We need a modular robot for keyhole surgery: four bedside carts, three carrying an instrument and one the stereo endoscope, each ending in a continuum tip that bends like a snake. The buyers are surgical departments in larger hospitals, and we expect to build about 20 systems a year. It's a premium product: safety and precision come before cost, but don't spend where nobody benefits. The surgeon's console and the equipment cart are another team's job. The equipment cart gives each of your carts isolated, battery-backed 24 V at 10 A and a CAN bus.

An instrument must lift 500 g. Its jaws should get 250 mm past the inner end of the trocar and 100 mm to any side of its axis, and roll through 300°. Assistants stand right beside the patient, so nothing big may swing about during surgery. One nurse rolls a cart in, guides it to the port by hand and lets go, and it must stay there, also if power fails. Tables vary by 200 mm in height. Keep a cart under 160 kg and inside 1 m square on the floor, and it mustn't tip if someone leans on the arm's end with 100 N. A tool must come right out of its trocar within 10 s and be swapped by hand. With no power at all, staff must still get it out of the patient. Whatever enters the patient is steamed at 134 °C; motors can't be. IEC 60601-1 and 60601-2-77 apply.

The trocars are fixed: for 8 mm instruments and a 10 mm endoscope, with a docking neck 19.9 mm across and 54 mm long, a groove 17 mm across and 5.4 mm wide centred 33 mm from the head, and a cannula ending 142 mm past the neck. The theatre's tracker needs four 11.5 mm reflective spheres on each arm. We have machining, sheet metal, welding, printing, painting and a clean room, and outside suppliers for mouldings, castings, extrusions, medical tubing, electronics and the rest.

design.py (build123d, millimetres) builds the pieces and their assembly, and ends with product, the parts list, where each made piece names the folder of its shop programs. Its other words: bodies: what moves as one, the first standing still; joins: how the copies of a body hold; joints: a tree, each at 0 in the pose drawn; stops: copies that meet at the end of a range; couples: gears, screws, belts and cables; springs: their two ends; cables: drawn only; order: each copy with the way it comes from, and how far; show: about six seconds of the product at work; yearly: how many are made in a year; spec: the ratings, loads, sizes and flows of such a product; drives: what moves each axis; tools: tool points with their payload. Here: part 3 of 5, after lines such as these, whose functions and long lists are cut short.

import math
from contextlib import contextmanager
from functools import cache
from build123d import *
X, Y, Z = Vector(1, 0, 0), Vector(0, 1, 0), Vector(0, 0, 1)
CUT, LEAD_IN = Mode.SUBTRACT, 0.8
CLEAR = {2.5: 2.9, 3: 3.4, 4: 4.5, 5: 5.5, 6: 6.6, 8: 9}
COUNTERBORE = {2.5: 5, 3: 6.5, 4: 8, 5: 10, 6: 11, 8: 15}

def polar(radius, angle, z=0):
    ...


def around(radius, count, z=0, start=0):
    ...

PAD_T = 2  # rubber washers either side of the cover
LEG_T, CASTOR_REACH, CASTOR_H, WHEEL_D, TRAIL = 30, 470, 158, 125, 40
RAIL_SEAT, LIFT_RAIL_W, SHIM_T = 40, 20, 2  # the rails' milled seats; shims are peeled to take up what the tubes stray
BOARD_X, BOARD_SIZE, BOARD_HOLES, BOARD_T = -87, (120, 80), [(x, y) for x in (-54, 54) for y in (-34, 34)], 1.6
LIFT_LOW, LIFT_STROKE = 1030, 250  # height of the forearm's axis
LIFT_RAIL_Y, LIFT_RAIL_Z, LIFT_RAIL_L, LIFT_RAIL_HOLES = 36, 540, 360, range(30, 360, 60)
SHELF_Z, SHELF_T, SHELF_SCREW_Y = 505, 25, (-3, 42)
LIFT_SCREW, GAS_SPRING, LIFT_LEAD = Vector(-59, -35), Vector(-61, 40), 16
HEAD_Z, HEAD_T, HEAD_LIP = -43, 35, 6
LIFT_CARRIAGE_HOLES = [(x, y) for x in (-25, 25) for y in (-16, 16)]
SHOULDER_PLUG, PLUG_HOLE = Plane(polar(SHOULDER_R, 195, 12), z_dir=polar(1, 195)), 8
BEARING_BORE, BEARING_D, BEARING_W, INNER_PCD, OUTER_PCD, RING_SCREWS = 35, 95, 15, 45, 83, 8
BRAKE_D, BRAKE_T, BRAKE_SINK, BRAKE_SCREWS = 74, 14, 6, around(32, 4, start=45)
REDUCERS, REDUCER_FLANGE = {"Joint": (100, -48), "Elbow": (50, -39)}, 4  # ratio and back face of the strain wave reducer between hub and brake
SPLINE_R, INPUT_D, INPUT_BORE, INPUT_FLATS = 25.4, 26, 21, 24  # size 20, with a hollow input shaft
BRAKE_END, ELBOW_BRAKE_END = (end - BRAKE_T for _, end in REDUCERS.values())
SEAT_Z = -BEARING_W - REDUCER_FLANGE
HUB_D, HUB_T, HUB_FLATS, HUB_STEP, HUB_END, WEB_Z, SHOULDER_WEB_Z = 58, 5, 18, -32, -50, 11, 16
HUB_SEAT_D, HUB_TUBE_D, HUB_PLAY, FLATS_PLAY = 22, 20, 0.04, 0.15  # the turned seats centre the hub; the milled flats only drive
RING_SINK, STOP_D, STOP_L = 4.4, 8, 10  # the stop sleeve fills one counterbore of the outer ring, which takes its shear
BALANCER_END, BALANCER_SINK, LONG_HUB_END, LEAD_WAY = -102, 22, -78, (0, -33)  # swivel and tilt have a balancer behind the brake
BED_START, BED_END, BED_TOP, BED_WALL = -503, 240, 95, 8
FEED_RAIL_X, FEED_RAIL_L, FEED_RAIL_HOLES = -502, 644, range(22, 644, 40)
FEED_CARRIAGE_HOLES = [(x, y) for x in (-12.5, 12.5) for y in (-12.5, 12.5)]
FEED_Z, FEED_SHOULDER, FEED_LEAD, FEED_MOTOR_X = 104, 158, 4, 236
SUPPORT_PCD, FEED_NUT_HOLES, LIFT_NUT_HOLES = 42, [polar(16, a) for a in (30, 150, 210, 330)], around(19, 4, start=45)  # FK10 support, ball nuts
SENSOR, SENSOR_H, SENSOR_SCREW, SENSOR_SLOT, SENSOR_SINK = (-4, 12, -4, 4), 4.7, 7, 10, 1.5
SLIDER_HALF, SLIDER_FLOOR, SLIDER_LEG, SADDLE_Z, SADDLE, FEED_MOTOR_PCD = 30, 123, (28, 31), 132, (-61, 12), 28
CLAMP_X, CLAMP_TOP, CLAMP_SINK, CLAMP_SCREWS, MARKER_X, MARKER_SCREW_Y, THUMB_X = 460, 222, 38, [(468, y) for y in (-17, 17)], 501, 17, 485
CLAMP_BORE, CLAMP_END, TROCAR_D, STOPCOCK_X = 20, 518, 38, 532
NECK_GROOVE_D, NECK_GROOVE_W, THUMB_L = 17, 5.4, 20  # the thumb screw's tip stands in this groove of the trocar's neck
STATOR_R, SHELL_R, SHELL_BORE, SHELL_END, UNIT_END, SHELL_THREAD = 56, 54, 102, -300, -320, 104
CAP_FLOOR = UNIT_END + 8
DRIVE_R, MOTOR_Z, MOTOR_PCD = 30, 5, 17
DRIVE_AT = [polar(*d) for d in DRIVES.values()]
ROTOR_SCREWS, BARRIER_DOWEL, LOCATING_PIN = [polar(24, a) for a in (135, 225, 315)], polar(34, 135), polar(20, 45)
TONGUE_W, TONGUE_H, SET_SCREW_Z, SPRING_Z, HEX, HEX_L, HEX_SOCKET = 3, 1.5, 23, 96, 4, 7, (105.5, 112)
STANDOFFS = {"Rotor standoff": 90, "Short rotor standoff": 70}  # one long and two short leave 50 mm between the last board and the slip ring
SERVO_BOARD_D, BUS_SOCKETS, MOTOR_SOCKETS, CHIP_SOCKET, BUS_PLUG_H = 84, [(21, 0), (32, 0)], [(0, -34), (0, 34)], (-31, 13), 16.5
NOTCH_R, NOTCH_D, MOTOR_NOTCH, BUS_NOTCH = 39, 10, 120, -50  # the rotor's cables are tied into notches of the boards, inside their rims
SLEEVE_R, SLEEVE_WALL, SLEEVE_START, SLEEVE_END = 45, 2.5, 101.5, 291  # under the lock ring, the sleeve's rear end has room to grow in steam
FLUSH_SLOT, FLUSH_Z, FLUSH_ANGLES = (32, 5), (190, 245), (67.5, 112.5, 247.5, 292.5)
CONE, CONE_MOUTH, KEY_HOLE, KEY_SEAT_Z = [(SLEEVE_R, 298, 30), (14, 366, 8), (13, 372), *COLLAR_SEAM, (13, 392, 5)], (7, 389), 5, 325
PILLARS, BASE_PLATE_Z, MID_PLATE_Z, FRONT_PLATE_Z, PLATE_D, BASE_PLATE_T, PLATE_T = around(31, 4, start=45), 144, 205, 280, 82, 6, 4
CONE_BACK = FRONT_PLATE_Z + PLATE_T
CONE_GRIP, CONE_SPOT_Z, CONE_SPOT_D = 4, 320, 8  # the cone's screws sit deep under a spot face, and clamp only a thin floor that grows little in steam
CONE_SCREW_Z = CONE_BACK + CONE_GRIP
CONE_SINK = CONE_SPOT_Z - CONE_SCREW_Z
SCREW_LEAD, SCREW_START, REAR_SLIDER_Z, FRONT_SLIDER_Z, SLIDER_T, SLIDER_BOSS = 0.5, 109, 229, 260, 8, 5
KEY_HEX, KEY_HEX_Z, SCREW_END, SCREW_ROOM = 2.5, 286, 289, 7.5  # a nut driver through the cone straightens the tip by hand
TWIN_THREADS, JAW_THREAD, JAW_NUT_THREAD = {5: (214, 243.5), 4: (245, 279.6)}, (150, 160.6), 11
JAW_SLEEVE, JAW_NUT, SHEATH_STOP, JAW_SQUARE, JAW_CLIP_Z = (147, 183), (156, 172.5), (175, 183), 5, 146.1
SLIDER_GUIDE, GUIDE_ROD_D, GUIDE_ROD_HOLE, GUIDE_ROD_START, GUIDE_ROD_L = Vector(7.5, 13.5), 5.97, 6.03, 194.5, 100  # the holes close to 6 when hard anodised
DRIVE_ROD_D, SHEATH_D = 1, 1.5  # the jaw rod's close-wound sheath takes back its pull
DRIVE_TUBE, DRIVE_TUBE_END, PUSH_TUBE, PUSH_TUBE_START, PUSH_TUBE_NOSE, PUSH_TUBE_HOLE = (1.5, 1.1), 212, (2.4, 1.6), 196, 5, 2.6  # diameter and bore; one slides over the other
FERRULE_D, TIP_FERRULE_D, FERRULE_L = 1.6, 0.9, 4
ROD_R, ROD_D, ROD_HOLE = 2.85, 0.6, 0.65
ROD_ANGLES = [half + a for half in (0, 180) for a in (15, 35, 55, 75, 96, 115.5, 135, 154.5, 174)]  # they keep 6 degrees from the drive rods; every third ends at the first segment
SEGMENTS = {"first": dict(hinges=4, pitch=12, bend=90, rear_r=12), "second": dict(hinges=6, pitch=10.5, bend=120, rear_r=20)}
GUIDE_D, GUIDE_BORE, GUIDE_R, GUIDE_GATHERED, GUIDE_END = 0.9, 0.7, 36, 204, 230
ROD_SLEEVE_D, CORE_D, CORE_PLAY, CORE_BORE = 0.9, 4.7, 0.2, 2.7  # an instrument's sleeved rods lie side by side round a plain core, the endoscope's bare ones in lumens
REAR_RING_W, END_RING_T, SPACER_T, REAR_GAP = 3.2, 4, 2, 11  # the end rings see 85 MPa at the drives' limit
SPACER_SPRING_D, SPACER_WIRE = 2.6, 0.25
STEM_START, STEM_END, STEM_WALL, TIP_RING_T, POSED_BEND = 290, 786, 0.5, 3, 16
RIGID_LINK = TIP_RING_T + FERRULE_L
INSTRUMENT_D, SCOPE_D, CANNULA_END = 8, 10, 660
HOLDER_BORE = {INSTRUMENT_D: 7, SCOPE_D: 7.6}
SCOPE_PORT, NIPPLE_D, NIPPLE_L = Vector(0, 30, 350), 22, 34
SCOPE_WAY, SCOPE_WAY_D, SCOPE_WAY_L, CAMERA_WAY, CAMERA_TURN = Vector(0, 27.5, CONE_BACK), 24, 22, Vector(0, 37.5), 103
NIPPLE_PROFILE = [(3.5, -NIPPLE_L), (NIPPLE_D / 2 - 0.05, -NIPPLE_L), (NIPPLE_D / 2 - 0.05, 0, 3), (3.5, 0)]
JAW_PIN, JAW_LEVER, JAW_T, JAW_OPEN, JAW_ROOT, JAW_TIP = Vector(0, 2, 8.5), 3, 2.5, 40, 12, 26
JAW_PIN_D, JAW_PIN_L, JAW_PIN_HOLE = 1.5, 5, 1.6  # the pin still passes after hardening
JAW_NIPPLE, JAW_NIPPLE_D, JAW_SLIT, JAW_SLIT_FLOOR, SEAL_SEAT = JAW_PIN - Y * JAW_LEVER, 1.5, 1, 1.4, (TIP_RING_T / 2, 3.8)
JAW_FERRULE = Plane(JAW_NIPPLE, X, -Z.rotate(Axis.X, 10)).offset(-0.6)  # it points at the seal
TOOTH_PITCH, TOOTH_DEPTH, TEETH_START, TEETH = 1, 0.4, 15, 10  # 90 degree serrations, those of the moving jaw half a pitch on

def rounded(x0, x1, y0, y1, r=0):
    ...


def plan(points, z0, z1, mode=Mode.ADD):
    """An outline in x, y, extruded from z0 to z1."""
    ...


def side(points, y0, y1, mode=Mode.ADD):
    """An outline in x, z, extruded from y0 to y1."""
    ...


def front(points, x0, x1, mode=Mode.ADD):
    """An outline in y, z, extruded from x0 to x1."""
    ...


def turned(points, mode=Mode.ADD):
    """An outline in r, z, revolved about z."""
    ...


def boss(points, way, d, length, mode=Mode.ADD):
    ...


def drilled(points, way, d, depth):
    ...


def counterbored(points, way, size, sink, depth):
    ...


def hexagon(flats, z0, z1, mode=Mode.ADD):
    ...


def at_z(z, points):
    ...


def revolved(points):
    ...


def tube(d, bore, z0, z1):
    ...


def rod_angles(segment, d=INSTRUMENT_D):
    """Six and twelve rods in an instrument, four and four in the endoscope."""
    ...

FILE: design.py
def make_stem_core():
    """An instrument's guide bush runs on to the stem's end, and keeps the sleeved rods against the stem's bore."""
    return tube(CORE_D, CORE_D - 2 * STEM_WALL, MID_PLATE_Z, STEM_END - TIP_RING_T / 2)


def guide_path(segment):
    """A guide tube's centre line in x, z, and the angle of its two bends."""
    r = SEGMENTS[segment]["rear_r"]
    angle = math.acos(1 - (r - ROD_R) / (2 * GUIDE_R))
    rise = GUIDE_R * math.sin(angle)
    return [(r, BASE_PLATE_Z), (r, GUIDE_GATHERED - 2 * rise), ((r + ROD_R) / 2, GUIDE_GATHERED - rise), (ROD_R, GUIDE_GATHERED), (ROD_R, GUIDE_END)], math.degrees(angle)


def guide_tube(segment):
    points, _ = guide_path(segment)
    with BuildPart() as guide:
        with BuildLine(Plane.XZ) as path:
            Line(*points[:2])
            bend = TangentArc(*points[1:3], tangent=(0, 1))
            TangentArc(*points[2:4], tangent=bend % 1)
            Line(*points[3:])
        with BuildSketch(Plane((points[0][0], 0, points[0][1]))):
            Circle(GUIDE_D / 2)
            Circle(GUIDE_BORE / 2, mode=CUT)
        sweep(path=path.wire())
    return guide.part


def make_inner_guide_tube():
    return guide_tube("first")


def make_outer_guide_tube():
    return guide_tube("second")


def rear_ring(segment, thickness, rod_hole, drive_hole):
    r, z = SEGMENTS[segment]["rear_r"], -thickness / 2
    with BuildPart() as ring:
        turned(rounded(r - REAR_RING_W / 2, r + REAR_RING_W / 2, z, -z))
        drilled([polar(r, a, z) for a in rod_angles(segment)], Z, rod_hole, thickness)
        drilled(around(r, 4, z), Z, drive_hole, thickness)
    return ring.part


def make_inner_rear_ring():
    return rear_ring("first", END_RING_T, TIP_FERRULE_D, FERRULE_D)


def make_outer_rear_ring():
    return rear_ring("second", END_RING_T, TIP_FERRULE_D, FERRULE_D)


def make_inner_spacer_ring():
    return rear_ring("first", SPACER_T, GUIDE_BORE, DRIVE_TUBE[1])


def make_outer_spacer_ring():
    return rear_ring("second", SPACER_T, GUIDE_BORE, DRIVE_TUBE[1])


def make_spacer_spring():
    """Strung on the drive rods either side of a spacer ring, which they keep midway while its gaps change from 6 to 16 mm"""
    return tube(SPACER_SPRING_D, SPACER_SPRING_D - 2 * SPACER_WIRE, 0, REAR_GAP)


def stem_holder_profile(d):
    bore = ROD_R + GUIDE_D / 2 + 0.025
    return [(bore, MID_PLATE_Z), (4.6, MID_PLATE_Z), (5, MID_PLATE_Z + 0.4), (5, CONE_BACK), (8, CONE_BACK), (8, 309), (7, 310), (d / 2 + 0.025, 310), (d / 2 + 0.025, STEM_START),
            (HOLDER_BORE[d] / 2, STEM_START), (HOLDER_BORE[d] / 2, GUIDE_END), (bore, GUIDE_END)]


def make_stem_holder():
    return revolved(stem_holder_profile(INSTRUMENT_D))


def make_scope_stem_holder():
    return revolved(stem_holder_profile(SCOPE_D))


def make_stem():
    return tube(INSTRUMENT_D, INSTRUMENT_D - 2 * STEM_WALL, STEM_START, STEM_END)


def make_scope_stem():
    return tube(SCOPE_D, SCOPE_D - 2 * STEM_WALL, STEM_START, STEM_END)


def make_rigid_link():
    return tube(INSTRUMENT_D, INSTRUMENT_D - 2 * STEM_WALL, 0, RIGID_LINK)


def make_scope_rigid_link():
    return tube(SCOPE_D, SCOPE_D - 2 * STEM_WALL, 0, RIGID_LINK)


def tip_ring_profile(d):
    return rounded((SHEATH_D + 0.2 if d == INSTRUMENT_D else CORE_BORE) / 2, d / 2 - STEM_WALL - 0.02, -TIP_RING_T / 2, TIP_RING_T / 2)


def tip_ring(d):
    with BuildPart() as ring:
        turned(tip_ring_profile(d))
        drilled([polar(ROD_R, a, -TIP_RING_T / 2) for a in ROD_ANGLES], Z, ROD_HOLE, TIP_RING_T)
    return ring.part


def make_tip_ring():
    return tip_ring(INSTRUMENT_D)


def make_scope_tip_ring():
    return tip_ring(SCOPE_D)


FIXED_JAW_PROFILE = [(3.5, 0), (4, 0), (4, JAW_ROOT), (1.8, JAW_TIP), (0, JAW_TIP), (0, 6), (0.8, 6), (0.8, SEAL_SEAT[1]), (1.5, SEAL_SEAT[1]), (1.5, SEAL_SEAT[0]), (3.5, SEAL_SEAT[0])]


def tooth_rows(way):
    return [TEETH_START + (n + (way > 0) / 2) * TOOTH_PITCH for n in range(TEETH)]


def serrations(way):
    """V grooves across a gripping face, which bite tissue and seat a needle; way: the side of y = 0 on which the jaw lies."""
    for z in tooth_rows(way):
        front([(way * TOOTH_DEPTH, z), (0, z + TOOTH_DEPTH), (0, z - TOOTH_DEPTH)], -5, 5, CUT)


def make_fixed_jaw():
    with BuildPart() as jaw:
        turned(FIXED_JAW_PROFILE)
        front(rounded(0, 5, JAW_ROOT, JAW_TIP + 1), -5, 5, CUT)
        serrations(-1)
        side(rounded(-JAW_T / 2 - 0.05, JAW_T / 2 + 0.05, 5, 13.5, 1.25), -2.6, 5, CUT)
        drilled([JAW_PIN - X * 5], X, JAW_PIN_HOLE, 10)
    return jaw.part


def make_moving_jaw():
    with BuildPart() as jaw:
        front([(-2.4, 7.1, 1), (-2.4, 9.9, 1), (0.02, 11, 1), (0.02, JAW_TIP), (1.8, JAW_TIP, 1), (3.7, 11, 3), (3.7, 6.8, 1.6), (0.5, 6.8, 1)], -JAW_T / 2, JAW_T / 2)
        serrations(1)
        drilled([JAW_PIN - X * 2], X, JAW_PIN_HOLE, 4)
        drilled([JAW_NIPPLE - X * 2], X, JAW_NIPPLE_D + 0.1, 4)
        slit = [JAW_PIN + Vector(0, *p).rotate(Axis.X, JAW_OPEN) for p in rounded(-6, -JAW_SLIT_FLOOR, -5, 5)]
        front([(p.Y, p.Z) for p in slit], -JAW_SLIT / 2, JAW_SLIT / 2, CUT)  # the rod comes through this slit to its nipple
    return jaw.part


def make_tool_sleeve():
    with BuildPart() as sleeve:
        turned(rounded(SLEEVE_R - SLEEVE_WALL, SLEEVE_R, SLEEVE_START, SLEEVE_END))
        for angle in FLUSH_ANGLES:
            with BuildSketch(Plane((0, 0, 0), Z, polar(1, angle))):
                with Locations(*((z, 0) for z in FLUSH_Z)):
                    SlotOverall(*FLUSH_SLOT)
            extrude(amount=SLEEVE_R, mode=CUT)
    return sleeve.part


def cone_profile(d):
    back, spigot, bore = CONE_BACK, SLEEVE_R - SLEEVE_WALL - 0.2, d / 2 + 0.25
    return [(19, back), (spigot - 0.5, back), (spigot, back + 0.5), (spigot, SLEEVE_END), (SLEEVE_R, SLEEVE_END), *CONE, (CONE_MOUTH[0], CONE[-1][1]), CONE_MOUTH, (bore, CONE_MOUTH[1]),
            (bore, 345), (10, 345), (10, 312), (19, 312)]


def tool_cone(d):
    turned(cone_profile(d))
    drilled(at_z(CONE_SCREW_Z, PILLARS), Z, COUNTERBORE[3], CONE_SINK)
    drilled(at_z(CONE_SPOT_Z, PILLARS), Z, CONE_SPOT_D, 20)
    drilled(at_z(CONE_SCREW_Z, PILLARS), -Z, CLEAR[3], CONE_GRIP)
    drilled(at_z(CONE_BACK, DRIVE_AT[:4]), Z, SCREW_ROOM, SCREW_END + 1 - CONE_BACK)  # for the twin screws' ends


def make_tool_cone():
    with BuildPart() as cone:
        tool_cone(INSTRUMENT_D)
        drilled(at_z(CONE_BACK, DRIVE_AT[:4]), Z, KEY_HOLE, 70)
        drilled(at_z(KEY_SEAT_Z, DRIVE_AT[:4]), Z, COUNTERBORE[3], 20)
        with Locations(*at_z(SCREW_END + 1 + SCREW_ROOM * 0.15, DRIVE_AT[:4])):
            Cone(SCREW_ROOM / 2, 0, SCREW_ROOM * 0.3, mode=CUT)  # the drill's point
    return cone.part


def make_scope_cone():
    with BuildPart() as cone:
        tool_cone(SCOPE_D)
        drilled([SCOPE_PORT + Z * 20], -Z, NIPPLE_D, 20 + NIPPLE_L)
        drilled([SCOPE_WAY], Z, SCOPE_WAY_D, SCOPE_WAY_L)
        with Locations(SCOPE_WAY + Z * (SCOPE_WAY_L + SCOPE_WAY_D * 0.15)):
            Cone(SCOPE_WAY_D / 2, 0, SCOPE_WAY_D * 0.3, mode=CUT)  # the drill's point
        drilled([SCOPE_PORT - Y * 2], -Z, 8, NIPPLE_L + 10)
    return cone.part


def make_cable_nipple():
    return revolved(NIPPLE_PROFILE)


# ================================================================ bought parts
HEADS = {"ISO4762": {2.5: (4.5, 2.5), 3: (5.5, 3), 4: (7, 4), 5: (8.5, 5), 6: (10, 6), 8: (13, 8)}, "ISO7380": {3: (5.7, 1.65), 4: (7.6, 2.2), 5: (9.5, 2.75)}, "TAPPING": {3.5: (7, 2.6)}}


@cache
def make_screw(standard, d, length):
    across, high = HEADS[standard][d]
    top = (across / 2, high) if standard == "ISO4762" else (across * 0.3, high)
    with BuildPart() as screw:
        turned([(0, -length), (d / 2, -length), (d / 2, 0), (across / 2, 0), (across / 2, high / 4), top, (0, high)])
        hexagon(d * (0.75 if standard == "ISO4762" else 0.6), high * 0.4, high, CUT)
    return screw.part


def make_dowel(d, length):
    return tube(d, 0, 0, length)


def make_guide_rod():
    r = GUIDE_ROD_D / 2
    return revolved([(0, 0), (r - 0.5, 0), (r, 0.5), (r, GUIDE_ROD_L - 0.5), (r - 0.5, GUIDE_ROD_L), (0, GUIDE_ROD_L)])


def make_e_clip(groove, across, thick):
    with BuildPart() as clip:
        turned(rounded(groove / 2, across / 2, 0, thick))
        plan(rounded(0, across, -groove * 0.42, groove * 0.42), 0, thick, CUT)
    return clip.part

def make_castor_fork():
    axle = WHEEL_D / 2
    with BuildPart() as fork:
        turned([(0, 130), (26, 130), (26, CASTOR_H, 6), (6, CASTOR_H), (6, CASTOR_H + 20), (0, CASTOR_H + 20)])
        side([(-22, 132), (-22, 80, 20), (TRAIL - 10, 30, 20), (TRAIL + 45, 45, 20), (TRAIL + 45, 110, 20), (TRAIL, 132)], -15, 15)
        plan(rounded(20, TRAIL + 62, -26, 26, 8), 127, 133)  # brake pedal
        drilled([(TRAIL, -15, axle)], Y, 10.1, 30)
    return fork.part


def make_castor_wheels():
    half = [(0, 37), (11, 37), (12, 33), (38, 33), (42, 38), (48, 38), (48, 16), (5, 16)]
    return revolved(half + [(r, -z) for r, z in half[::-1]])


def make_castor_tyre():
    return revolved([(48, -11), (WHEEL_D / 2, -11, 7), (WHEEL_D / 2, 11, 7), (48, 11)])


def make_rubber_washer():
    return tube(10, 4.3, 0, PAD_T)


def make_blind_plug():
    return revolved([(0, -6.5), (3.4, -6.5), (4.6, -4), (4, -4), (4, 0.4), (5, 0.4), (4.5, 1.6), (0, 1.6)])


def make_drum_plug():
    r = PLUG_HOLE / 2 + 0.1
    return revolved([(0, -6), (r - 0.7, -6), (r, -4.5), (r, 0), (5, 0), (4.5, 1.2), (0, 1.2)])


def make_grommet(hole, wall, flange):
    r = hole / 2
    return revolved([(r - 1.5, -wall - 2), (r - 0.4, -wall - 2), (r + 0.7, -wall), (r, -wall), (r, 0), (flange / 2, 0), (flange / 2, 2), (r - 1.5, 2)])


def make_inlet():
    return revolved([(0, -6), (8, -6), (8, 0), (20, 0), (20, 22), (15, 22), (15, 36), (12, 36), (12, 24), (0, 24)])


def make_stop_button():
    return revolved([(0, -6), (8, -6), (8, 0), (20, 0), (20, 24), (11, 24), (11, 33), (20, 33), (20, 45, 7), (0, 45)])


def make_standoff(d, flats, length, stud):
    with BuildPart() as standoff:
        hexagon(flats, 0, length)
        boss([(0, 0, 0)], -Z, d, stud)
        drilled([(0, 0, length)], -Z, d, 7)
    return standoff.part


def rail_section(width, waist, high, play):
    half = [(width / 2 + play, -play), (width / 2 + play, high * 0.45 + play), (waist / 2 + play, high * 0.6), (width / 2 + play, high * 0.75 - play), (width / 2 + play, high + play)]
    return half + [(-y, z) for y, z in half[::-1]]


def profile_rail(section, length, holes, hole, head, sink):
    with BuildPart() as rail:
        front(rail_section(*section, 0), 0, length)
        drilled([(x, 0, section[2]) for x in holes], -Z, hole, section[2])
        drilled([(x, 0, section[2]) for x in holes], -Z, head, sink)
    return rail.part


def rail_carriage(section, length, width, low, high, holes, thread, depth):
    with BuildPart() as carriage:
        front(rounded(-width / 2, width / 2, low, high), -length / 2, length / 2)
        front(rail_section(*section, 0.02), -length / 2, length / 2, CUT)
        drilled(at_z(high, holes), -Z, thread, depth)
    return carriage.part


def make_lift_rail():
    return profile_rail((20, 14.6, 17.5), LIFT_RAIL_L, LIFT_RAIL_HOLES, 6, 9.5, 8.5)


def make_lift_carriage():
    return rail_carriage((20, 14.6, 17.5), 92, 44, 4.6, 30, LIFT_CARRIAGE_HOLES, 5, 6)


def make_feed_rail():
    return profile_rail((15, 12.6, 10), FEED_RAIL_L, FEED_RAIL_HOLES, 3.5, 6, 4.5)


def make_feed_carriage():
    return rail_carriage((15, 12.6, 10), 58.8, 32, 4, 16, FEED_CARRIAGE_HOLES, 3, 4)


LIFT_THREAD, FEED_THREAD, BRAKE_FLAT = 350, FEED_SHOULDER - BED_START + 1, 3


def ball_screw(d, length, journal):
    """Ends machined for an FK10 support and, with a journal, a 608 bearing."""
    return revolved([(0, -60 if not journal else -51), (4, -60 if not journal else -51), (4, -36), (5, -36), (5, 0), (d / 2, 0), (d / 2, length),
                     *([(4.003, length), (4.003, length + journal)] if journal else []), (0, length + journal)])


def make_lift_screw():
    spindle = ball_screw(16, LIFT_THREAD, 0)
    with BuildPart() as screw:
        add(spindle)
        plan(rounded(BRAKE_FLAT, 5, -4, 4), -60, -44, CUT)  # drives the brake's disc
    return screw.part


def make_feed_screw():
    spindle = ball_screw(12, FEED_THREAD, 9)
    with BuildPart() as screw:
        add(spindle)
        hexagon(4, FEED_THREAD + 4, FEED_THREAD + 9, CUT)  # with no supply at all, a key slips the motor's brake and winds the tool out
    return screw.part


def make_lift_nut():
    with BuildPart() as nut:
        turned([(8, -32), (14, -32), (14, 0), (24, 0), (24, 10), (8, 10)])
        drilled(LIFT_NUT_HOLES, Z, CLEAR[5], 10)
    return nut.part


def make_feed_nut():
    with BuildPart() as nut:
        turned([(6, -30), (12, -30), (12, 0), (20, 0), (20, 10), (6, 10)])
        plan(rounded(-21, 21, -15, 15), -30, 10, Mode.INTERSECT)
        drilled(FEED_NUT_HOLES, Z, CLEAR[4], 10)
    return nut.part


def make_support_housing():
    with BuildPart() as housing:
        plan(rounded(-21, 21, -21, 21, 5), -10, 0)
        boss([(0, 0, -10)], -Z, 33.98, 17)
        turned([(0, 0), (7.6, 0), (7.6, -4.97), (10.03, -4.97), (10.03, -22.03), (7.6, -22.03), (7.6, -27), (0, -27)], CUT)
        counterbored(around(SUPPORT_PCD / 2, 4, start=45), -Z, 4, 4, 10)
    return housing.part


def make_support_sleeve():
    """Inner rings, collars and lock nut."""
    return revolved([(5, 0), (7, 0), (7, -5), (10, -5), (10, -22), (7, -22), (7, -28), (8, -28), (8, -35), (5, -35)])


def make_lift_brake():
    with BuildPart() as brake:
        turned([(18, 0), (38, 0), (38, -37, 2), (10, -37), (10, -19), (26.5, -19), (26.5, -13), (10, -13), (10, -4), (18, -4)])
        counterbored(around(33, 3, -37, 90), Z, 4, 5, 37)
    return brake.part


def make_lift_brake_disc():
    with BuildPart() as disc:
        turned([(4.01, -12), (9, -12), (9, -13), (26, -13), (26, -19), (9, -19), (9, -25), (4.01, -25)])
        plan(rounded(BRAKE_FLAT + 0.02, 5, -4, 4), -25, -12)
    return disc.part


GAS_LENGTH = LIFT_LOW + HEAD_Z - HEAD_T - SHELF_Z


def make_gas_spring_tube():
    return revolved([(4, 0), (14, 0), (14, -300), (5.05, -300), (5.05, -30 - LIFT_STROKE), (12.5, -30 - LIFT_STROKE), (12.5, -20), (0, -20), (0, -14), (4, -14)])


def make_gas_spring_rod():
    return revolved([(0, -11), (4, -11), (4, 0), (5, 0), (5, GAS_LENGTH - 30), (12.45, GAS_LENGTH - 30), (12.45, GAS_LENGTH - 20), (0, GAS_LENGTH - 20)])


def make_joint_outer_ring():
    with BuildPart() as ring:
        turned([(33.25, -BEARING_W), (BEARING_D / 2, -BEARING_W), (BEARING_D / 2, 0), (33.25, 0), (33.25, -3.5), (37.25, -7.5), (33.25, -11.5)])
        counterbored(around(OUTER_PCD / 2, RING_SCREWS), -Z, 4, RING_SINK, BEARING_W)
    return ring.part


def make_joint_inner_ring():
    with BuildPart() as ring:
        turned([(BEARING_BORE / 2, -BEARING_W), (32.75, -BEARING_W), (32.75, -11.95), (37.2, -7.5), (32.75, -3.05), (32.75, 0), (BEARING_BORE / 2, 0)])
        drilled(around(INNER_PCD / 2, RING_SCREWS), -Z, 4, BEARING_W)
    return ring.part


def flatted_bore(d, flats):
    with BuildSketch() as bore:
        Circle(d / 2)
        Rectangle(2 * d, flats, mode=Mode.INTERSECT)
    extrude(bore.sketch, BALANCER_END, Z, mode=CUT)


def make_reducer(size):
    """The housing with its circular spline."""
    end, teeth, seal = REDUCERS[size][1], SPLINE_R + 0.55, INPUT_D / 2 + 0.05
    with BuildPart() as housing:
        turned([(seal, end), (BRAKE_D / 2, end), (BRAKE_D / 2, SEAT_Z), (47.4, SEAT_Z), (47.4, -BEARING_W), (36, -BEARING_W), (36, -17), (15, -17), (15, -19.5), (teeth, -19.5), (teeth, end + 2), (seal, end + 2)])
        drilled(around(OUTER_PCD / 2, RING_SCREWS, SEAT_Z), Z, CLEAR[4], REDUCER_FLANGE)
        drilled(at_z(end, BRAKE_SCREWS), Z, 4, 9)
    return housing.part


def make_flexspline(size):
    mouth = REDUCERS[size][1] + 2.5
    with BuildPart() as cup:
        turned([(0, -20), (SPLINE_R + 0.5, -20), (SPLINE_R + 0.5, mouth), (SPLINE_R - 0.5, mouth), (SPLINE_R - 0.5, -21), (16, -21), (16, HUB_STEP), (0, HUB_STEP)])
        flatted_bore(HUB_SEAT_D, HUB_FLATS)
    return cup.part


def make_wave_generator(size):
    end, cam = REDUCERS[size][1], SPLINE_R - 0.55
    with BuildPart() as generator:
        turned([(INPUT_BORE / 2, end + 6.5), (17, end + 6.5), (17, end + 10), (cam, end + 10), (cam, end + 2.05), (INPUT_D / 2, end + 2.05), (INPUT_D / 2, end - 10), (INPUT_BORE / 2, end - 10)])
        for s in (-1, 1):
            plan(rounded(-15, 15, s * INPUT_FLATS / 2, s * 15), end - 10, end - 1, CUT)
    return generator.part


def make_joint_brake():
    with BuildPart() as brake:
        turned([(16, 0), (BRAKE_D / 2, 0), (BRAKE_D / 2, -BRAKE_T), (14, -BRAKE_T), (14, -6), (27, -6), (27, -2), (16, -2)])
        counterbored(at_z(-BRAKE_T, BRAKE_SCREWS), Z, 4, BRAKE_SINK, BRAKE_T)
    return brake.part


def make_joint_brake_discs():
    with BuildPart() as discs:
        turned(rounded(0, 26.5, -6, -2))
        flatted_bore(INPUT_D + 0.06, INPUT_FLATS + 0.06)
    return discs.part


def make_balancer():
    with BuildPart() as case:
        turned([(14.05, BALANCER_END), (BRAKE_D / 2, BALANCER_END), (BRAKE_D / 2, BRAKE_END), (14.05, BRAKE_END), (14.05, -65), (27, -65), (27, -69), (14.05, -69)])
        counterbored(at_z(BALANCER_END, BRAKE_SCREWS), Z, 4, BALANCER_SINK, BRAKE_END - BALANCER_END)
        plan(rounded(-3, 3, -BRAKE_D, LEAD_WAY[1] + 3), BALANCER_END, BRAKE_END, CUT)
    return case.part


def make_balancer_arbor():
    with BuildPart() as arbor:
        turned([(0, BALANCER_END), (14, BALANCER_END), (14, -69), (26.5, -69), (26.5, -65), (14, -65), (14, BRAKE_END), (0, BRAKE_END)])
        flatted_bore(HUB_TUBE_D + 0.02, HUB_FLATS + 0.02)
    return arbor.part


def make_peel_shim():
    return tube(18, 6.4, 0, SHIM_T)


def make_stop_sleeve():
    return tube(STOP_D - 0.04, 4.3, 0, STOP_L)


def make_ball_bearing_outer():
    return tube(22, 12.5, 0, 7)


def make_ball_bearing_inner():
    return tube(12.5, 8, 0, 7)


def make_roll_outer_ring():
    return revolved([(46.8, 0), (50, 0), (50, 10), (46.8, 10), (46.8, 6.5), (48.3, 5), (46.8, 3.5)])


def make_roll_inner_ring():
    return revolved([(40, 0), (43.2, 0), (43.2, 2), (45.25, 2), (48.25, 5), (45.25, 8), (43.2, 8), (43.2, 10), (40, 10)])


def make_feed_coupling():
    return revolved([(4, 0), (10, 0), (10, 27), (3, 27), (3, 13), (4, 13)])


def make_feed_motor():
    with BuildPart() as motor:
        turned([(3.03, 2), (10.98, 2), (10.98, 0), (18, 0), (18, -30), (17, -30), (17, -82), (18, -82), (18, -108), (0, -108), (0, -10), (3.03, -10)])
        drilled(around(FEED_MOTOR_PCD / 2, 2), -Z, 3, 7)
    return motor.part


def make_feed_motor_shaft():
    return tube(6, 0, -10, 24)


SERVO_L = 72


def make_servomotor():
    with BuildPart() as motor:
        turned([(2.03, 2), (5, 2), (5, 0), (11, 0), (11, -SERVO_L), (0, -SERVO_L), (0, -8), (2.03, -8)])
        drilled(around(MOTOR_PCD / 2, 2, start=90), -Z, 2.5, 4)
    return motor.part


def make_servomotor_shaft():
    with BuildPart() as shaft:
        boss([(0, 0, -8)], Z, 4, 31)
        plan(rounded(1.5, 3, -2, 2), 14, 23, CUT)
    return shaft.part


def make_limit_sensor():
    with BuildPart() as sensor:
        plan(rounded(*SENSOR), 0, SENSOR_H)
        drilled([(SENSOR_SCREW, 0, 0)], Z, 3, SENSOR_H)
    return sensor.part


def make_screw_cap():
    return revolved([(0, 0), (8, 0), (8, 4, 2), (0, 4)])


def make_wave_spring():
    """Five waves of 0.8 strip, pressed from 4.5 to 2."""
    rims = [Edge.make_spline([polar(r, a, 0.6 + 0.7 * math.cos(math.radians(5 * a))) for a in range(0, 360, 12)], periodic=True) for r in (45.6, 49.8)]
    with BuildPart() as spring:
        extrude(Face.make_surface_from_curves(*rims), 0.8, Z)
    return spring.part


def make_release_button():
    return revolved([(0, -12), (6, -12), (6, 0), (9.5, 0), (9.5, 3), (7, 3), (6, 5.5), (0, 6)])


def make_handle_button():
    return make_release_button()


def make_feed_button():
    return revolved([(0, -4), (8, -4), (8, 0), (13, 0), (13, 3), (10, 3), (9, 5), (0, 5.5)])


def make_thumb_screw():
    return revolved([(0, 0), (2.5, 0), (2.5, THUMB_L), (9, THUMB_L), (9, THUMB_L + 7, 1.5), (0, THUMB_L + 7)])


def make_marker_ball():
    with BuildPart() as ball:
        turned([(0, -3), (1.5, -3), (1.5, 0), (2.5, 0), (2.5, 8), (0, 8)])
        with Locations((0, 0, 12)):
            Sphere(5.75)
    return ball.part


def make_trocar_head(d):
    bore, neck_r, r = d / 2 + 0.25, CLAMP_BORE / 2 - 0.05, TROCAR_D / 2
    with BuildPart() as head:
        turned([(bore + 2, 464), (neck_r - 1, 464), (neck_r, 465), (neck_r, CLAMP_END), (r, CLAMP_END, 2), (r, 524), (r - 2, 524), (r - 2, 527), (r, 527), (r, 538, 4), (bore + 4, 548), (bore + 1.25, 548),
                (bore + 1.25, 530), (bore, 530), (bore, 470)])
        turned(rounded(NECK_GROOVE_D / 2, r, THUMB_X - NECK_GROOVE_W / 2, THUMB_X + NECK_GROOVE_W / 2), CUT)
        boss([(2 - r, 0, STOPCOCK_X)], -X, 6, 17)  # the gas stopcock and its lever
        plan(rounded(-r - 8, -r - 4, 0, 7), STOPCOCK_X - 2, STOPCOCK_X + 10)
    return head.part


def make_cannula(d):
    return tube(d + 3, d + 0.5, 530, CANNULA_END)


def make_led_strip():
    return tube(106.1, SHELL_THREAD + 0.1, -4, 4)


def make_slip_ring():
    return revolved([(0, UNIT_END - 14), (8, UNIT_END - 14), (8, CAP_FLOOR), (11, CAP_FLOOR), (11, -284), (4.03, -284), (4.03, -287), (8.03, -287), (8.03, -297), (0, -297)])


def make_slip_ring_rotor():
    return revolved([(0, -297), (8, -297), (8, -287), (4, -287), (4, -280), (0, -280)])


def make_loom_plug():
    return revolved([(0, UNIT_END - 30), (13, UNIT_END - 30), (13, UNIT_END), (8, UNIT_END), (8, UNIT_END - 15), (0, UNIT_END - 15)])


def make_coupling_spring():
    return tube(3.8, 3, 0, SCREW_START - SPRING_Z)


def make_skin(d, pitch, bend):
    if not bend:
        return tube(d, d - 2 * STEM_WALL, 0, pitch)
    with BuildPart() as skin:
        with BuildSketch():
            Circle(d / 2)
            Circle(d / 2 - STEM_WALL, mode=CUT)
        revolve(axis=Axis((0, -pitch / 2 / math.tan(math.radians(bend / 2)), 0), X), revolution_arc=bend)
    return skin.part


def tip_bend(segment):
    return POSED_BEND * (1 if segment == "first" else -1) * SEGMENTS[segment]["hinges"] / 2


def passed(segment):
    """The second segment's rods run through the first too, so they travel for the sum of both bends."""
    return list(SEGMENTS)[:1 + (segment == "second")]


def rear_bend(segment):
    return sum(map(tip_bend, passed(segment))) * ROD_R / SEGMENTS[segment]["rear_r"]


def make_stem_seal():
    """Shuts the stem at the jaws, round the one rod that leaves it. Its seat squeezes it by 12% and is filled to 84%"""
    return tube(3.4, ROD_D, SEAL_SEAT[1] - 1.5, SEAL_SEAT[1])


def make_jaw_nipple():
    with BuildPart() as nipple:
        boss([JAW_NIPPLE - X * 1.2], X, JAW_NIPPLE_D, 2.4)
        drilled([JAW_FERRULE.offset(-1).origin], JAW_FERRULE.z_dir, TIP_FERRULE_D, FERRULE_L)
    return nipple.part


def make_camera_head():
    with BuildPart() as head:
        turned([(4.5, 0), (5, 0), (5, 20, 1), (0, 20), (0, TIP_RING_T / 2), (4.5, TIP_RING_T / 2)])
        drilled(around(2.1, 2, 20), -Z, 3.6, 0.5)
    return head.part


# ================================================================ the pieces
ALUMINIUM, STEEL, STAINLESS, TUBING, ACETAL = "aluminium 6061-T6", "mild steel S235", "stainless steel 303", "stainless steel 304", "acetal (POM)"
WHITE, GREY, DARK, SLATE, BLUE, NAVY = "#ebe8df paint", "#707177 paint", "#56575c paint", "#4b5064 paint", "#3d7fb5 paint", "#1d3763 paint"
MADE = [
    ("ABS", WHITE, "Base cover, Rim, Front rim, Shoulder cap, Elbow cap"),
    ("PETG", WHITE, "Wrist cover, Handle, Knee cover"),
    ("PPSU", "#ebe8df plastic", "Tool sleeve, Tool cone, Scope cone, Cable nipple"),
    ("PETG", GREY, "Front shroud, Rear shroud"),
    ("PETG", BLUE, "Shoulder fitting, Side fitting, Tail fitting"),
    ("acrylic", "#2c4f7c plastic", "Elbow trim, Swivel trim, Tilt trim"),
    ("acrylic", "#8cf59a plastic", "Light ring"),
    ("aluminium 5052-H32", SLATE, "Skirt"),
    ("aluminium 5052-H32", WHITE, "Upper arm lid, Forearm lid, Marker cross"),
    (STEEL, "black paint", "Chassis plate, Leg, Mast, Front spine, Rear spine"),
    (ALUMINIUM, NAVY, "Push bar"),
    ("aluminium 6063-T6", DARK, "Inner column"),
    (ALUMINIUM, DARK, "Column head"),
    (ALUMINIUM, GREY, "Slot strip"),
    (ALUMINIUM, WHITE, "Upper arm, Forearm, Swivel housing, Wrist, Tilt bracket, Beam bed, Left cheek, Right cheek, Tail block, Nose block, Trocar clamp"),
    (ALUMINIUM, "aluminium", "Shelf, Lift plate, Nut bracket, Motor bracket, Feed slider, Saddle, Stator, Motor shell, Motor cap, Lead clip, Motor plate, Face plate, Tool rear plate, Tool middle plate, Tool front plate"),
    ("steel C45", "steel", "Joint hub, Long hub, Ring gear, Roll pinion"),
    ("aluminium 7075-T6", "aluminium", "Barrier latch"),
    (ACETAL, "#ebe8df plastic", "Barrier plate, Barrier cover, Lock ring, Barrier coupling"),
    (STAINLESS, "stainless steel", "Motor coupling, Tool coupling, Short pillar, Pillar, Long pillar, Twin screw, Jaw screw, Jaw sleeve, Stem holder, Scope stem holder, Guide bush"),
    ("stainless steel 420", "stainless steel", "Fixed jaw, Moving jaw"),
    (TUBING, "stainless steel", "Lead conduit, Stem core, Inner guide tube, Outer guide tube, Drive tube, Rear push tube, Front push tube, Coupling spring, Spacer spring"),
    (TUBING, "stainless steel", "Inner rear ring, Outer rear ring, Inner spacer ring, Outer spacer ring, Tip ring, Scope tip ring"),
    ("PTFE", "white plastic", "Holder core, Scope stem core"),
    (TUBING, "black paint", "Stem, Scope stem, Rigid link, Scope rigid link"),
    ("phosphor bronze", "bronze", "Tool base plate, Rear slider, Front slider, Jaw nut, Sheath stop"),
    ("FR4", "green plastic", "Brake board, Servo board"),
    (STEEL, "zinc steel", "Board tray"),
]
PIECES = {name: {"folder": name.lower().replace(" ", "_"), "material": material, "finish": finish} for material, finish, names in MADE for name in names.split(", ")}


def threads(male, d, pitch, z0, z1, points=((0, 0),)):
    return [{"male": male, "d": d, "pitch": pitch, "from": list(a), "to": list(b)} for a, b in zip(at_z(z0, points), at_z(z1, points))]


def buy(what, material, *parts):
    """parts: name, finish, grams, threads."""
    for name, finish, grams, *holes in parts:
        PIECES[name] = {"bought": what, "material": material, "finish": finish, "grams": grams, **({"threads": sum(holes, [])} if holes else {})}


PIECES["Twin screw"]["threads"] = [thread for d, span in TWIN_THREADS.items() for thread in threads(True, d, SCREW_LEAD, *span)]
for piece, d in zip(("Rear slider", "Front slider"), TWIN_THREADS):
    PIECES[piece]["threads"] = threads(False, d, SCREW_LEAD, -SLIDER_T / 2, SLIDER_T / 2, [(DRIVE_R, 0)])
PIECES["Jaw screw"]["threads"] = threads(True, 3, SCREW_LEAD, *JAW_THREAD)
PIECES["Jaw nut"]["threads"] = threads(False, 3, SCREW_LEAD, JAW_NUT[0], JAW_NUT[0] + JAW_NUT_THREAD)
buy("twin-wheel medical castor 125, M12 stem, total lock, 100 kg", "PA6", ("Castor fork", "black plastic", 520, threads(True, 12, 1.75, CASTOR_H, CASTOR_H + 20)),
    ("Castor wheels", "#b9bbbd plastic", 300), ("Castor tyre", "#25272b plastic", 110))
buy("rubber washer 4.3 x 10 x 2", "rubber EPDM", ("Rubber washer", "grey rubber", 0.15))
buy("rubber blanking plug 8", "rubber EPDM", ("Blind plug", "black rubber", 0.4))
buy("push-in rubber plug 8 for deep holes", "rubber EPDM", ("Drum plug", "black rubber", 0.4))
buy("push-in cable grommet 20", "rubber EPDM", ("Grommet", "black rubber", 1.3))
buy("push-in cable bush 16 for a 14 mm wall", "rubber EPDM", ("Beam grommet", "black rubber", 1.5))
buy("push-in cable bush 6.4 for a 14 mm wall", "rubber EPDM", ("Handle grommet", "black rubber", 0.4))
buy("crimp ferrule for 23 mm loom, 26 x 15", "brass", ("Loom ferrule", "brass", 14))
buy("circular connector M23, 8 poles, 20 A, surface-mounted, side entry", "brass", ("Inlet", "nickel", 110, threads(True, 16, 1.5, -6, 0)))
buy("emergency stop button 40, two break contacts, 24 V 3 A, surface-mounted", "PA6", ("Stop button", "#c0281e plastic", 60, threads(True, 16, 1.5, -6, 0)))
buy("hexagon standoff M3 x 10, male-female", "brass", ("Board standoff", "brass", 2, threads(True, 3, 0.5, -5, 0), threads(False, 3, 0.5, 3, 10)))
for piece, length in STANDOFFS.items():
    buy(f"hexagon standoff M4 x {length}, male-female", "aluminium", (piece, "aluminium", round(length / 9), threads(True, 4, 0.7, -6, 0), threads(False, 4, 0.7, length - 7, length)))
buy("profile rail and carriage 20, long, 360 long, 21.2 kN", "bearing steel", ("Lift rail", "ground steel", 800), ("Lift carriage", "ground steel", 390, threads(False, 5, 0.8, 24, 30, LIFT_CARRIAGE_HOLES)))
buy("profile rail and carriage miniature 15, long, 644 long, 6.37 kN", "bearing steel", ("Feed rail", "ground steel", 680), ("Feed carriage", "ground steel", 92, threads(False, 3, 0.5, 12, 16, FEED_CARRIAGE_HOLES)))
buy("ball screw and nut 16 x 16, thread 350 long, 7.1 kN", "bearing steel", ("Lift screw", "bright steel", 560, threads(True, 16, LIFT_LEAD, 0, LIFT_THREAD), threads(True, 10, 1, -36, -26)),
    ("Lift nut", "grey steel", 220, threads(False, 16, LIFT_LEAD, -32, 10)))
buy("ball screw and nut 12 x 4, thread 662 long, 8.8 kN", "bearing steel", ("Feed screw", "bright steel", 580, threads(True, 12, FEED_LEAD, 0, FEED_THREAD), threads(True, 10, 1, -36, -26)),
    ("Feed nut", "grey steel", 137, threads(False, 12, FEED_LEAD, -30, 10)))
buy("fixed support bearing unit FK10, angular contact pair with lock nut", "bearing steel", ("Support housing", "blackened steel", 170), ("Support sleeve", "ground steel", 40, threads(False, 10, 1, -35, -28)))
buy("spring-applied brake 2 N m, 24 V 11 W, bore 8 with a flat, 76 x 37", "steel", ("Lift brake", "blackened steel", 750), ("Lift brake disc", "grey steel", 70))
buy("gas spring 10/28, stroke 250, 480 N, damped ends", "steel", ("Gas spring tube", "black paint", 420, threads(False, 8, 1.25, -14, 0)), ("Gas spring rod", "chrome", 290, threads(True, 8, 1.25, -11, 0)))
buy("crossed roller bearing RU66 with mounting holes, 35 x 95 x 15, 736 N m", "bearing steel", ("Joint outer ring", "ground steel", 371),
    ("Joint inner ring", "ground steel", 249, threads(False, 4, 0.7, -BEARING_W, 0, around(INNER_PCD / 2, RING_SCREWS))))
# Weight asks 36 N m of the swivel and 30 of the tilt; on a 10 degree ramp, 35 of the shoulder and 18 of the elbow.
# Each brake holds the fast shaft of a reducer: 100 x 1.2 = 120 N m at the joint, 60 at the elbow. It slips before the teeth jump, and its play shrinks by the ratio.
for size, rating, grams in (("Joint", "100 to 1, 40 N m, 147 momentary, 74 x 33", (560, 60, 110)), ("Elbow", "50 to 1, 17 N m, 69 momentary, 74 x 24", (410, 50, 110))):
    back = REDUCERS[size][1]
    buy(f"strain wave reducer 20, flanged, hollow shaft 21, {rating}", "steel", (f"{size} reducer", "grey steel", grams[0], threads(False, 4, 0.7, back, back + 9, BRAKE_SCREWS)),
        (f"{size} flexspline", "bright steel", grams[1]), (f"{size} wave generator", "bright steel", grams[2]))
buy("slim spring-applied twin-disc brake 1.2 N m, 24 V 9 W, bore 26 with flats, 74 x 14", "steel", ("Joint brake", "blackened steel", 320), ("Joint brake discs", "bronze", 35))
# The stand is released only with the feed at home. The springs then leave under 7 N m on the swivel and 7.6 on the tilt, which the friction and the reducer's 5 N m of drag hold.
buy("counterbalance torque insert, spiral springs 0.5 N m a degree both ways, friction 5 N m, settable zero, 74 x 40", "steel", ("Balancer", "blackened steel", 640), ("Balancer arbor", "steel", 130))
buy("laminated peel shim washer 6.4 x 18 x 2", "stainless steel", ("Peel shim", "stainless steel", 3.5))
buy("hardened spacer sleeve 4.3 x 8 x 10", "steel", ("Stop sleeve", "steel", 2.8))
buy("grooved pin ISO 8740 5 x 16", "stainless steel", ("Locating pin", "stainless steel", 2.5))
buy("stainless dowel pin 1.5 m6 x 5", "stainless steel", ("Jaw pin", "stainless steel", 0.07))
buy("ground stainless shaft 6 e8 x 100, hardened, chamfered", "stainless steel 420", ("Guide rod", "ground steel", 22))
buy("pierced silicone septum 3.4 x 1.5", "silicone", ("Stem seal", "white rubber", 0.02))
buy("stainless barrel nipple 1.5 x 2.4, cross-drilled", "stainless steel", ("Jaw nipple", "stainless steel", 0.02))
buy("stainless crimp ferrule 1.6 x 4 for 1 mm wire, holds 300 N", "stainless steel 304", ("Rod ferrule", "stainless steel", 0.04))
buy("stainless crimp ferrule 0.9 x 4 for 0.6 mm wire, holds 180 N", "stainless steel 304", ("Tip ferrule", "stainless steel", 0.01))
buy("coaxial spring probe 6 x 12, two poles, pressed 1 mm to 2 N", "brass", ("Tool probe", "brass", 2))
buy("sealed coaxial feed-through 6 x 24, knurled, a gold face at one end and a two-pole spring probe at the other, pressed 0.3 mm to 1 N", "stainless steel", ("Feed-through", "stainless steel", 4))
buy("1-Wire identity and memory capsule 6 x 6, coaxial faces, autoclavable", "stainless steel", ("Tool chip", "stainless steel", 1))
buy("grooved pin DIN 1473 3 x 6", "stainless steel", ("Bayonet pin", "stainless steel", 0.33))
buy("self-adhesive screw cover cap 16", "ABS", ("Screw cap", "#ebe8df plastic", 0.7))
buy("wave spring washer for a 100 mm bearing seat, 4.5 free, 300 N at 2", "spring steel", ("Wave spring", "blackened steel", 8))
PIECES["Wave spring"]["flexible"] = True
buy("deep groove ball bearing 61816, 80 x 100 x 10", "bearing steel", ("Roll outer ring", "ground steel", 70), ("Roll inner ring", "ground steel", 85))
buy("bellows coupling 20 x 27, clamp hubs 8 and 6", "aluminium", ("Feed coupling", "aluminium", 18))
buy("servo gear motor 36 mm, 24 V 30 W, 1100 rpm, 0.2 N m, with encoder, spring-applied holding brake, and CAN controller with logic supply, 6 inputs and 2 outputs", "steel", ("Feed motor", "black paint", 480, threads(False, 3, 0.5, -7, 0, around(FEED_MOTOR_PCD / 2, 2))),
    ("Feed motor shaft", "steel", 8))
buy("planetary gear motor 22 mm, 24 V 12 W, 21:1, 400 rpm, 0.25 N m, battery-free multi-turn absolute encoder, SSI", "steel", ("Servomotor", "black paint", 115, threads(False, 2.5, 0.45, -4, 0, around(MOTOR_PCD / 2, 2, start=90))),
    ("Servomotor shaft", "steel", 3))
buy("flat inductive limit sensor 16 x 8 x 4.7, range 1.5, 24 V", "zinc", ("Limit sensor", "nickel", 3, threads(False, 3, 0.5, 0, SENSOR_H, [(SENSOR_SCREW, 0)])))
buy("push button M12 x 1, 24 V 1 A", "PA6", ("Release button", "#22384f plastic", 5, threads(True, 12, 1, -12, 0)))
buy("push-in push button 12, 24 V 1 A", "PA6", ("Handle button", "#22384f plastic", 5))
buy("flat push button M16 x 1, 24 V 1 A", "stainless steel", ("Feed button", "stainless steel", 14, threads(True, 16, 1, -4, 0)))
buy("knurled thumb screw M5 x 20", "stainless steel", ("Thumb screw", "stainless steel", 15, threads(True, 5, 0.8, 0, THUMB_L)))
buy("reflective tracking sphere 11.5 on M3 post", "PC", ("Marker ball", "#8d8a84 plastic", 2, threads(True, 3, 0.5, -3, 0)))
buy("trocar for 8 mm instruments, with valve and grooved docking neck", "stainless steel", ("Trocar head", "#35333d plastic", 45), ("Cannula", "stainless steel", 39))
buy("trocar for 10 mm endoscopes, with valve and grooved docking neck", "stainless steel", ("Scope trocar head", "#35333d plastic", 43), ("Scope cannula", "stainless steel", 47))
buy("flexible LED strip 24 V 1.5 W, green and blue", "PET", ("Led strip", "white plastic", 4))
buy("capsule slip ring 22 mm, 8 ways, 24 V 5 A, M16 socket", "aluminium", ("Slip ring", "black plastic", 30, threads(True, 16, 1, UNIT_END - 14, CAP_FLOOR)), ("Slip ring rotor", "brass", 8))
buy("circular plug M16, 12 poles, 5 A, keyed", "brass", ("Loom plug", "nickel", 35, threads(False, 16, 1, UNIT_END - 15, UNIT_END)))
buy("stereo camera head 10 mm, two 1280 x 720 sensors, light fibres", "stainless steel", ("Camera head", "stainless steel", 5))
for word, segment in (("Long", "first"), ("Short", "second")):
    for piece, d in (("skin", INSTRUMENT_D), ("bent skin", INSTRUMENT_D), ("scope skin", SCOPE_D)):
        buy(f"fluororubber hose {d} x 0.5 on stainless braid", "rubber FKM", (f"{word} {piece}", "black rubber", round(d * SEGMENTS[segment]["pitch"] / 300, 1)))
PIECES.update({name: {"bought": size} for name, size in {
    "Dowel 5x16": "ISO2338 5x16", "Dowel 3x24": "ISO2338 3x24", "Set screw": "ISO4026 M3x3", "Jaw screw clip": "DIN6799 4", "Twin screw clip": "DIN6799 2.3",
    "Ball bearing outer": "BEARING 608", "Ball bearing inner": "BEARING 608"}.items()})


def make_brake_board():
    with BuildPart() as board:
        plan(rounded(-BOARD_SIZE[0] / 2, BOARD_SIZE[0] / 2, -BOARD_SIZE[1] / 2, BOARD_SIZE[1] / 2), 0, BOARD_T)
        drilled(at_z(0, BOARD_HOLES), Z, 3.2, BOARD_T)
    return board.part


SERVO_BOARD_HOLES = [(p.X, -p.Y) for p in ROTOR_SCREWS]
NOTCH_ANGLES = (-MOTOR_NOTCH, BUS_NOTCH, MOTOR_NOTCH)


def make_servo_board():
    with BuildPart() as board:
        boss([(0, 0, 0)], Z, SERVO_BOARD_D, BOARD_T)
        drilled(at_z(0, SERVO_BOARD_HOLES), Z, 4.3, BOARD_T)
        drilled([polar(NOTCH_R, a) for a in NOTCH_ANGLES], Z, NOTCH_D, BOARD_T)
    return board.part


# ================================================================ putting it together
PLACES, POSE, BODIES, STEPS = {}, {}, {"ground": []}, [[]]
JOINS, JOINTS, STOPS, COUPLES, CABLES, SPRINGS, MOTOR_DRIVES, TOOLS = [], [], [], [], [], [], [], []
# Cap screws are class 12.9 and button screws 10.9, those of tool and barrier A4-70; those in metal get medium threadlocker
SCREW_NAMES = {"ISO4762": "Cap screw M", "ISO7380": "Button screw M", "TAPPING": "Tapping screw "}


def latest(piece):
    return f"{piece}-{len(PLACES[piece])}"


class Link:
    """A body of the robot and the frame in which its pieces are drawn."""

    def __init__(self, body, frame):
        self.body, self.frame, self.plane = body, frame, Plane(frame)

    def __mul__(self, shift):
        return Link(self.body, self.frame * (shift.location if isinstance(shift, Plane) else shift))

    def point(self, *p):
        return [round(v, 4) for v in self.plane.from_local_coords(Vector(*p))]

    def way(self, v):
        return [round(c, 7) for c in self.plane.from_local_coords(Vector(v)) - self.plane.origin]

    def via(self, p, v):
        return [self.body, self.point(p), self.way(Vector(v).normalized())]

    def of(self, other):
        """This frame on another body."""
        return Link(other.body, self.frame)

    def has(self, piece):
        PLACES.setdefault(piece, []).append(self.frame)
        BODIES.setdefault(self.body, []).append(copy := latest(piece))
        return copy

    def step(self, copies, source=None, travel=40):
        STEPS[-1].append({"put": copies, **({"from": self.way(source), "travel": travel} if source is not None else {})})

    def put(self, piece, source=None, travel=40, **joins):
        self.step([copy := self.has(piece)], source, travel)
        JOINS.extend([copy, other, how] for how, other in joins.items())
        return copy

    def unit(self, fixed, other, moving, source, travel=60):
        """A bought unit with its moving part on another link."""
        self.step(pair := [self.has(fixed), other.has(moving)], source, travel)
        return pair

    def several(self, piece, points, source, travel=30):
        self.step(copies := [(self * Plane(Vector(p), z_dir=source)).has(piece) for p in points], source, travel)
        return copies

    def screws(self, d, length, points, source, standard="ISO4762"):
        name = f"{SCREW_NAMES[standard]}{d}x{length}"
        PIECES[name] = {"bought": f"{standard} {'M' * (standard != 'TAPPING')}{d}x{length}"}
        return self.several(name, points, source, length + 4)

    def joint(self, name, kind, axis, value=0, limits=None, **more):
        """A joint at this frame's origin; gives the link that it moves, standing at value."""
        POSE[name] = value
        JOINTS.append({"name": name, "type": kind, "on": self.body, "moves": name, "at": self.point(), "axis": self.way(axis),
                       **({"range": [round(v - value, 3) for v in limits]} if limits else {}), **more})
        return Link(name, self.frame * (Pos(axis * value) if kind == "slide" else Location((0, 0, 0), tuple(axis), value)))


def joint_named(name):
    return next(j for j in JOINTS if j["name"] == name)


@contextmanager
def aside(name, link, *moves):
    """What is put inside is built aside, then brought in by these moves, given from its place outward."""
    STEPS.append([])
    yield
    steps = STEPS.pop()
    STEPS[-1] += [{"group": name, "steps": steps}, {"put": ["@" + name], "path": [link.way(m) for m in moves]}]


def couple(follower, driver, ratio, between=None, **more):
    """By two copies that engage, or else by the rods."""
    COUPLES.append({"follows": follower.body, "drive": driver.body, "ratio": ratio, **({"between": between} if between else {"cable": True}), **more})


def cable(d, *through, finish="black rubber"):
    CABLES.append({"d": d, "finish": finish, "through": list(through)})
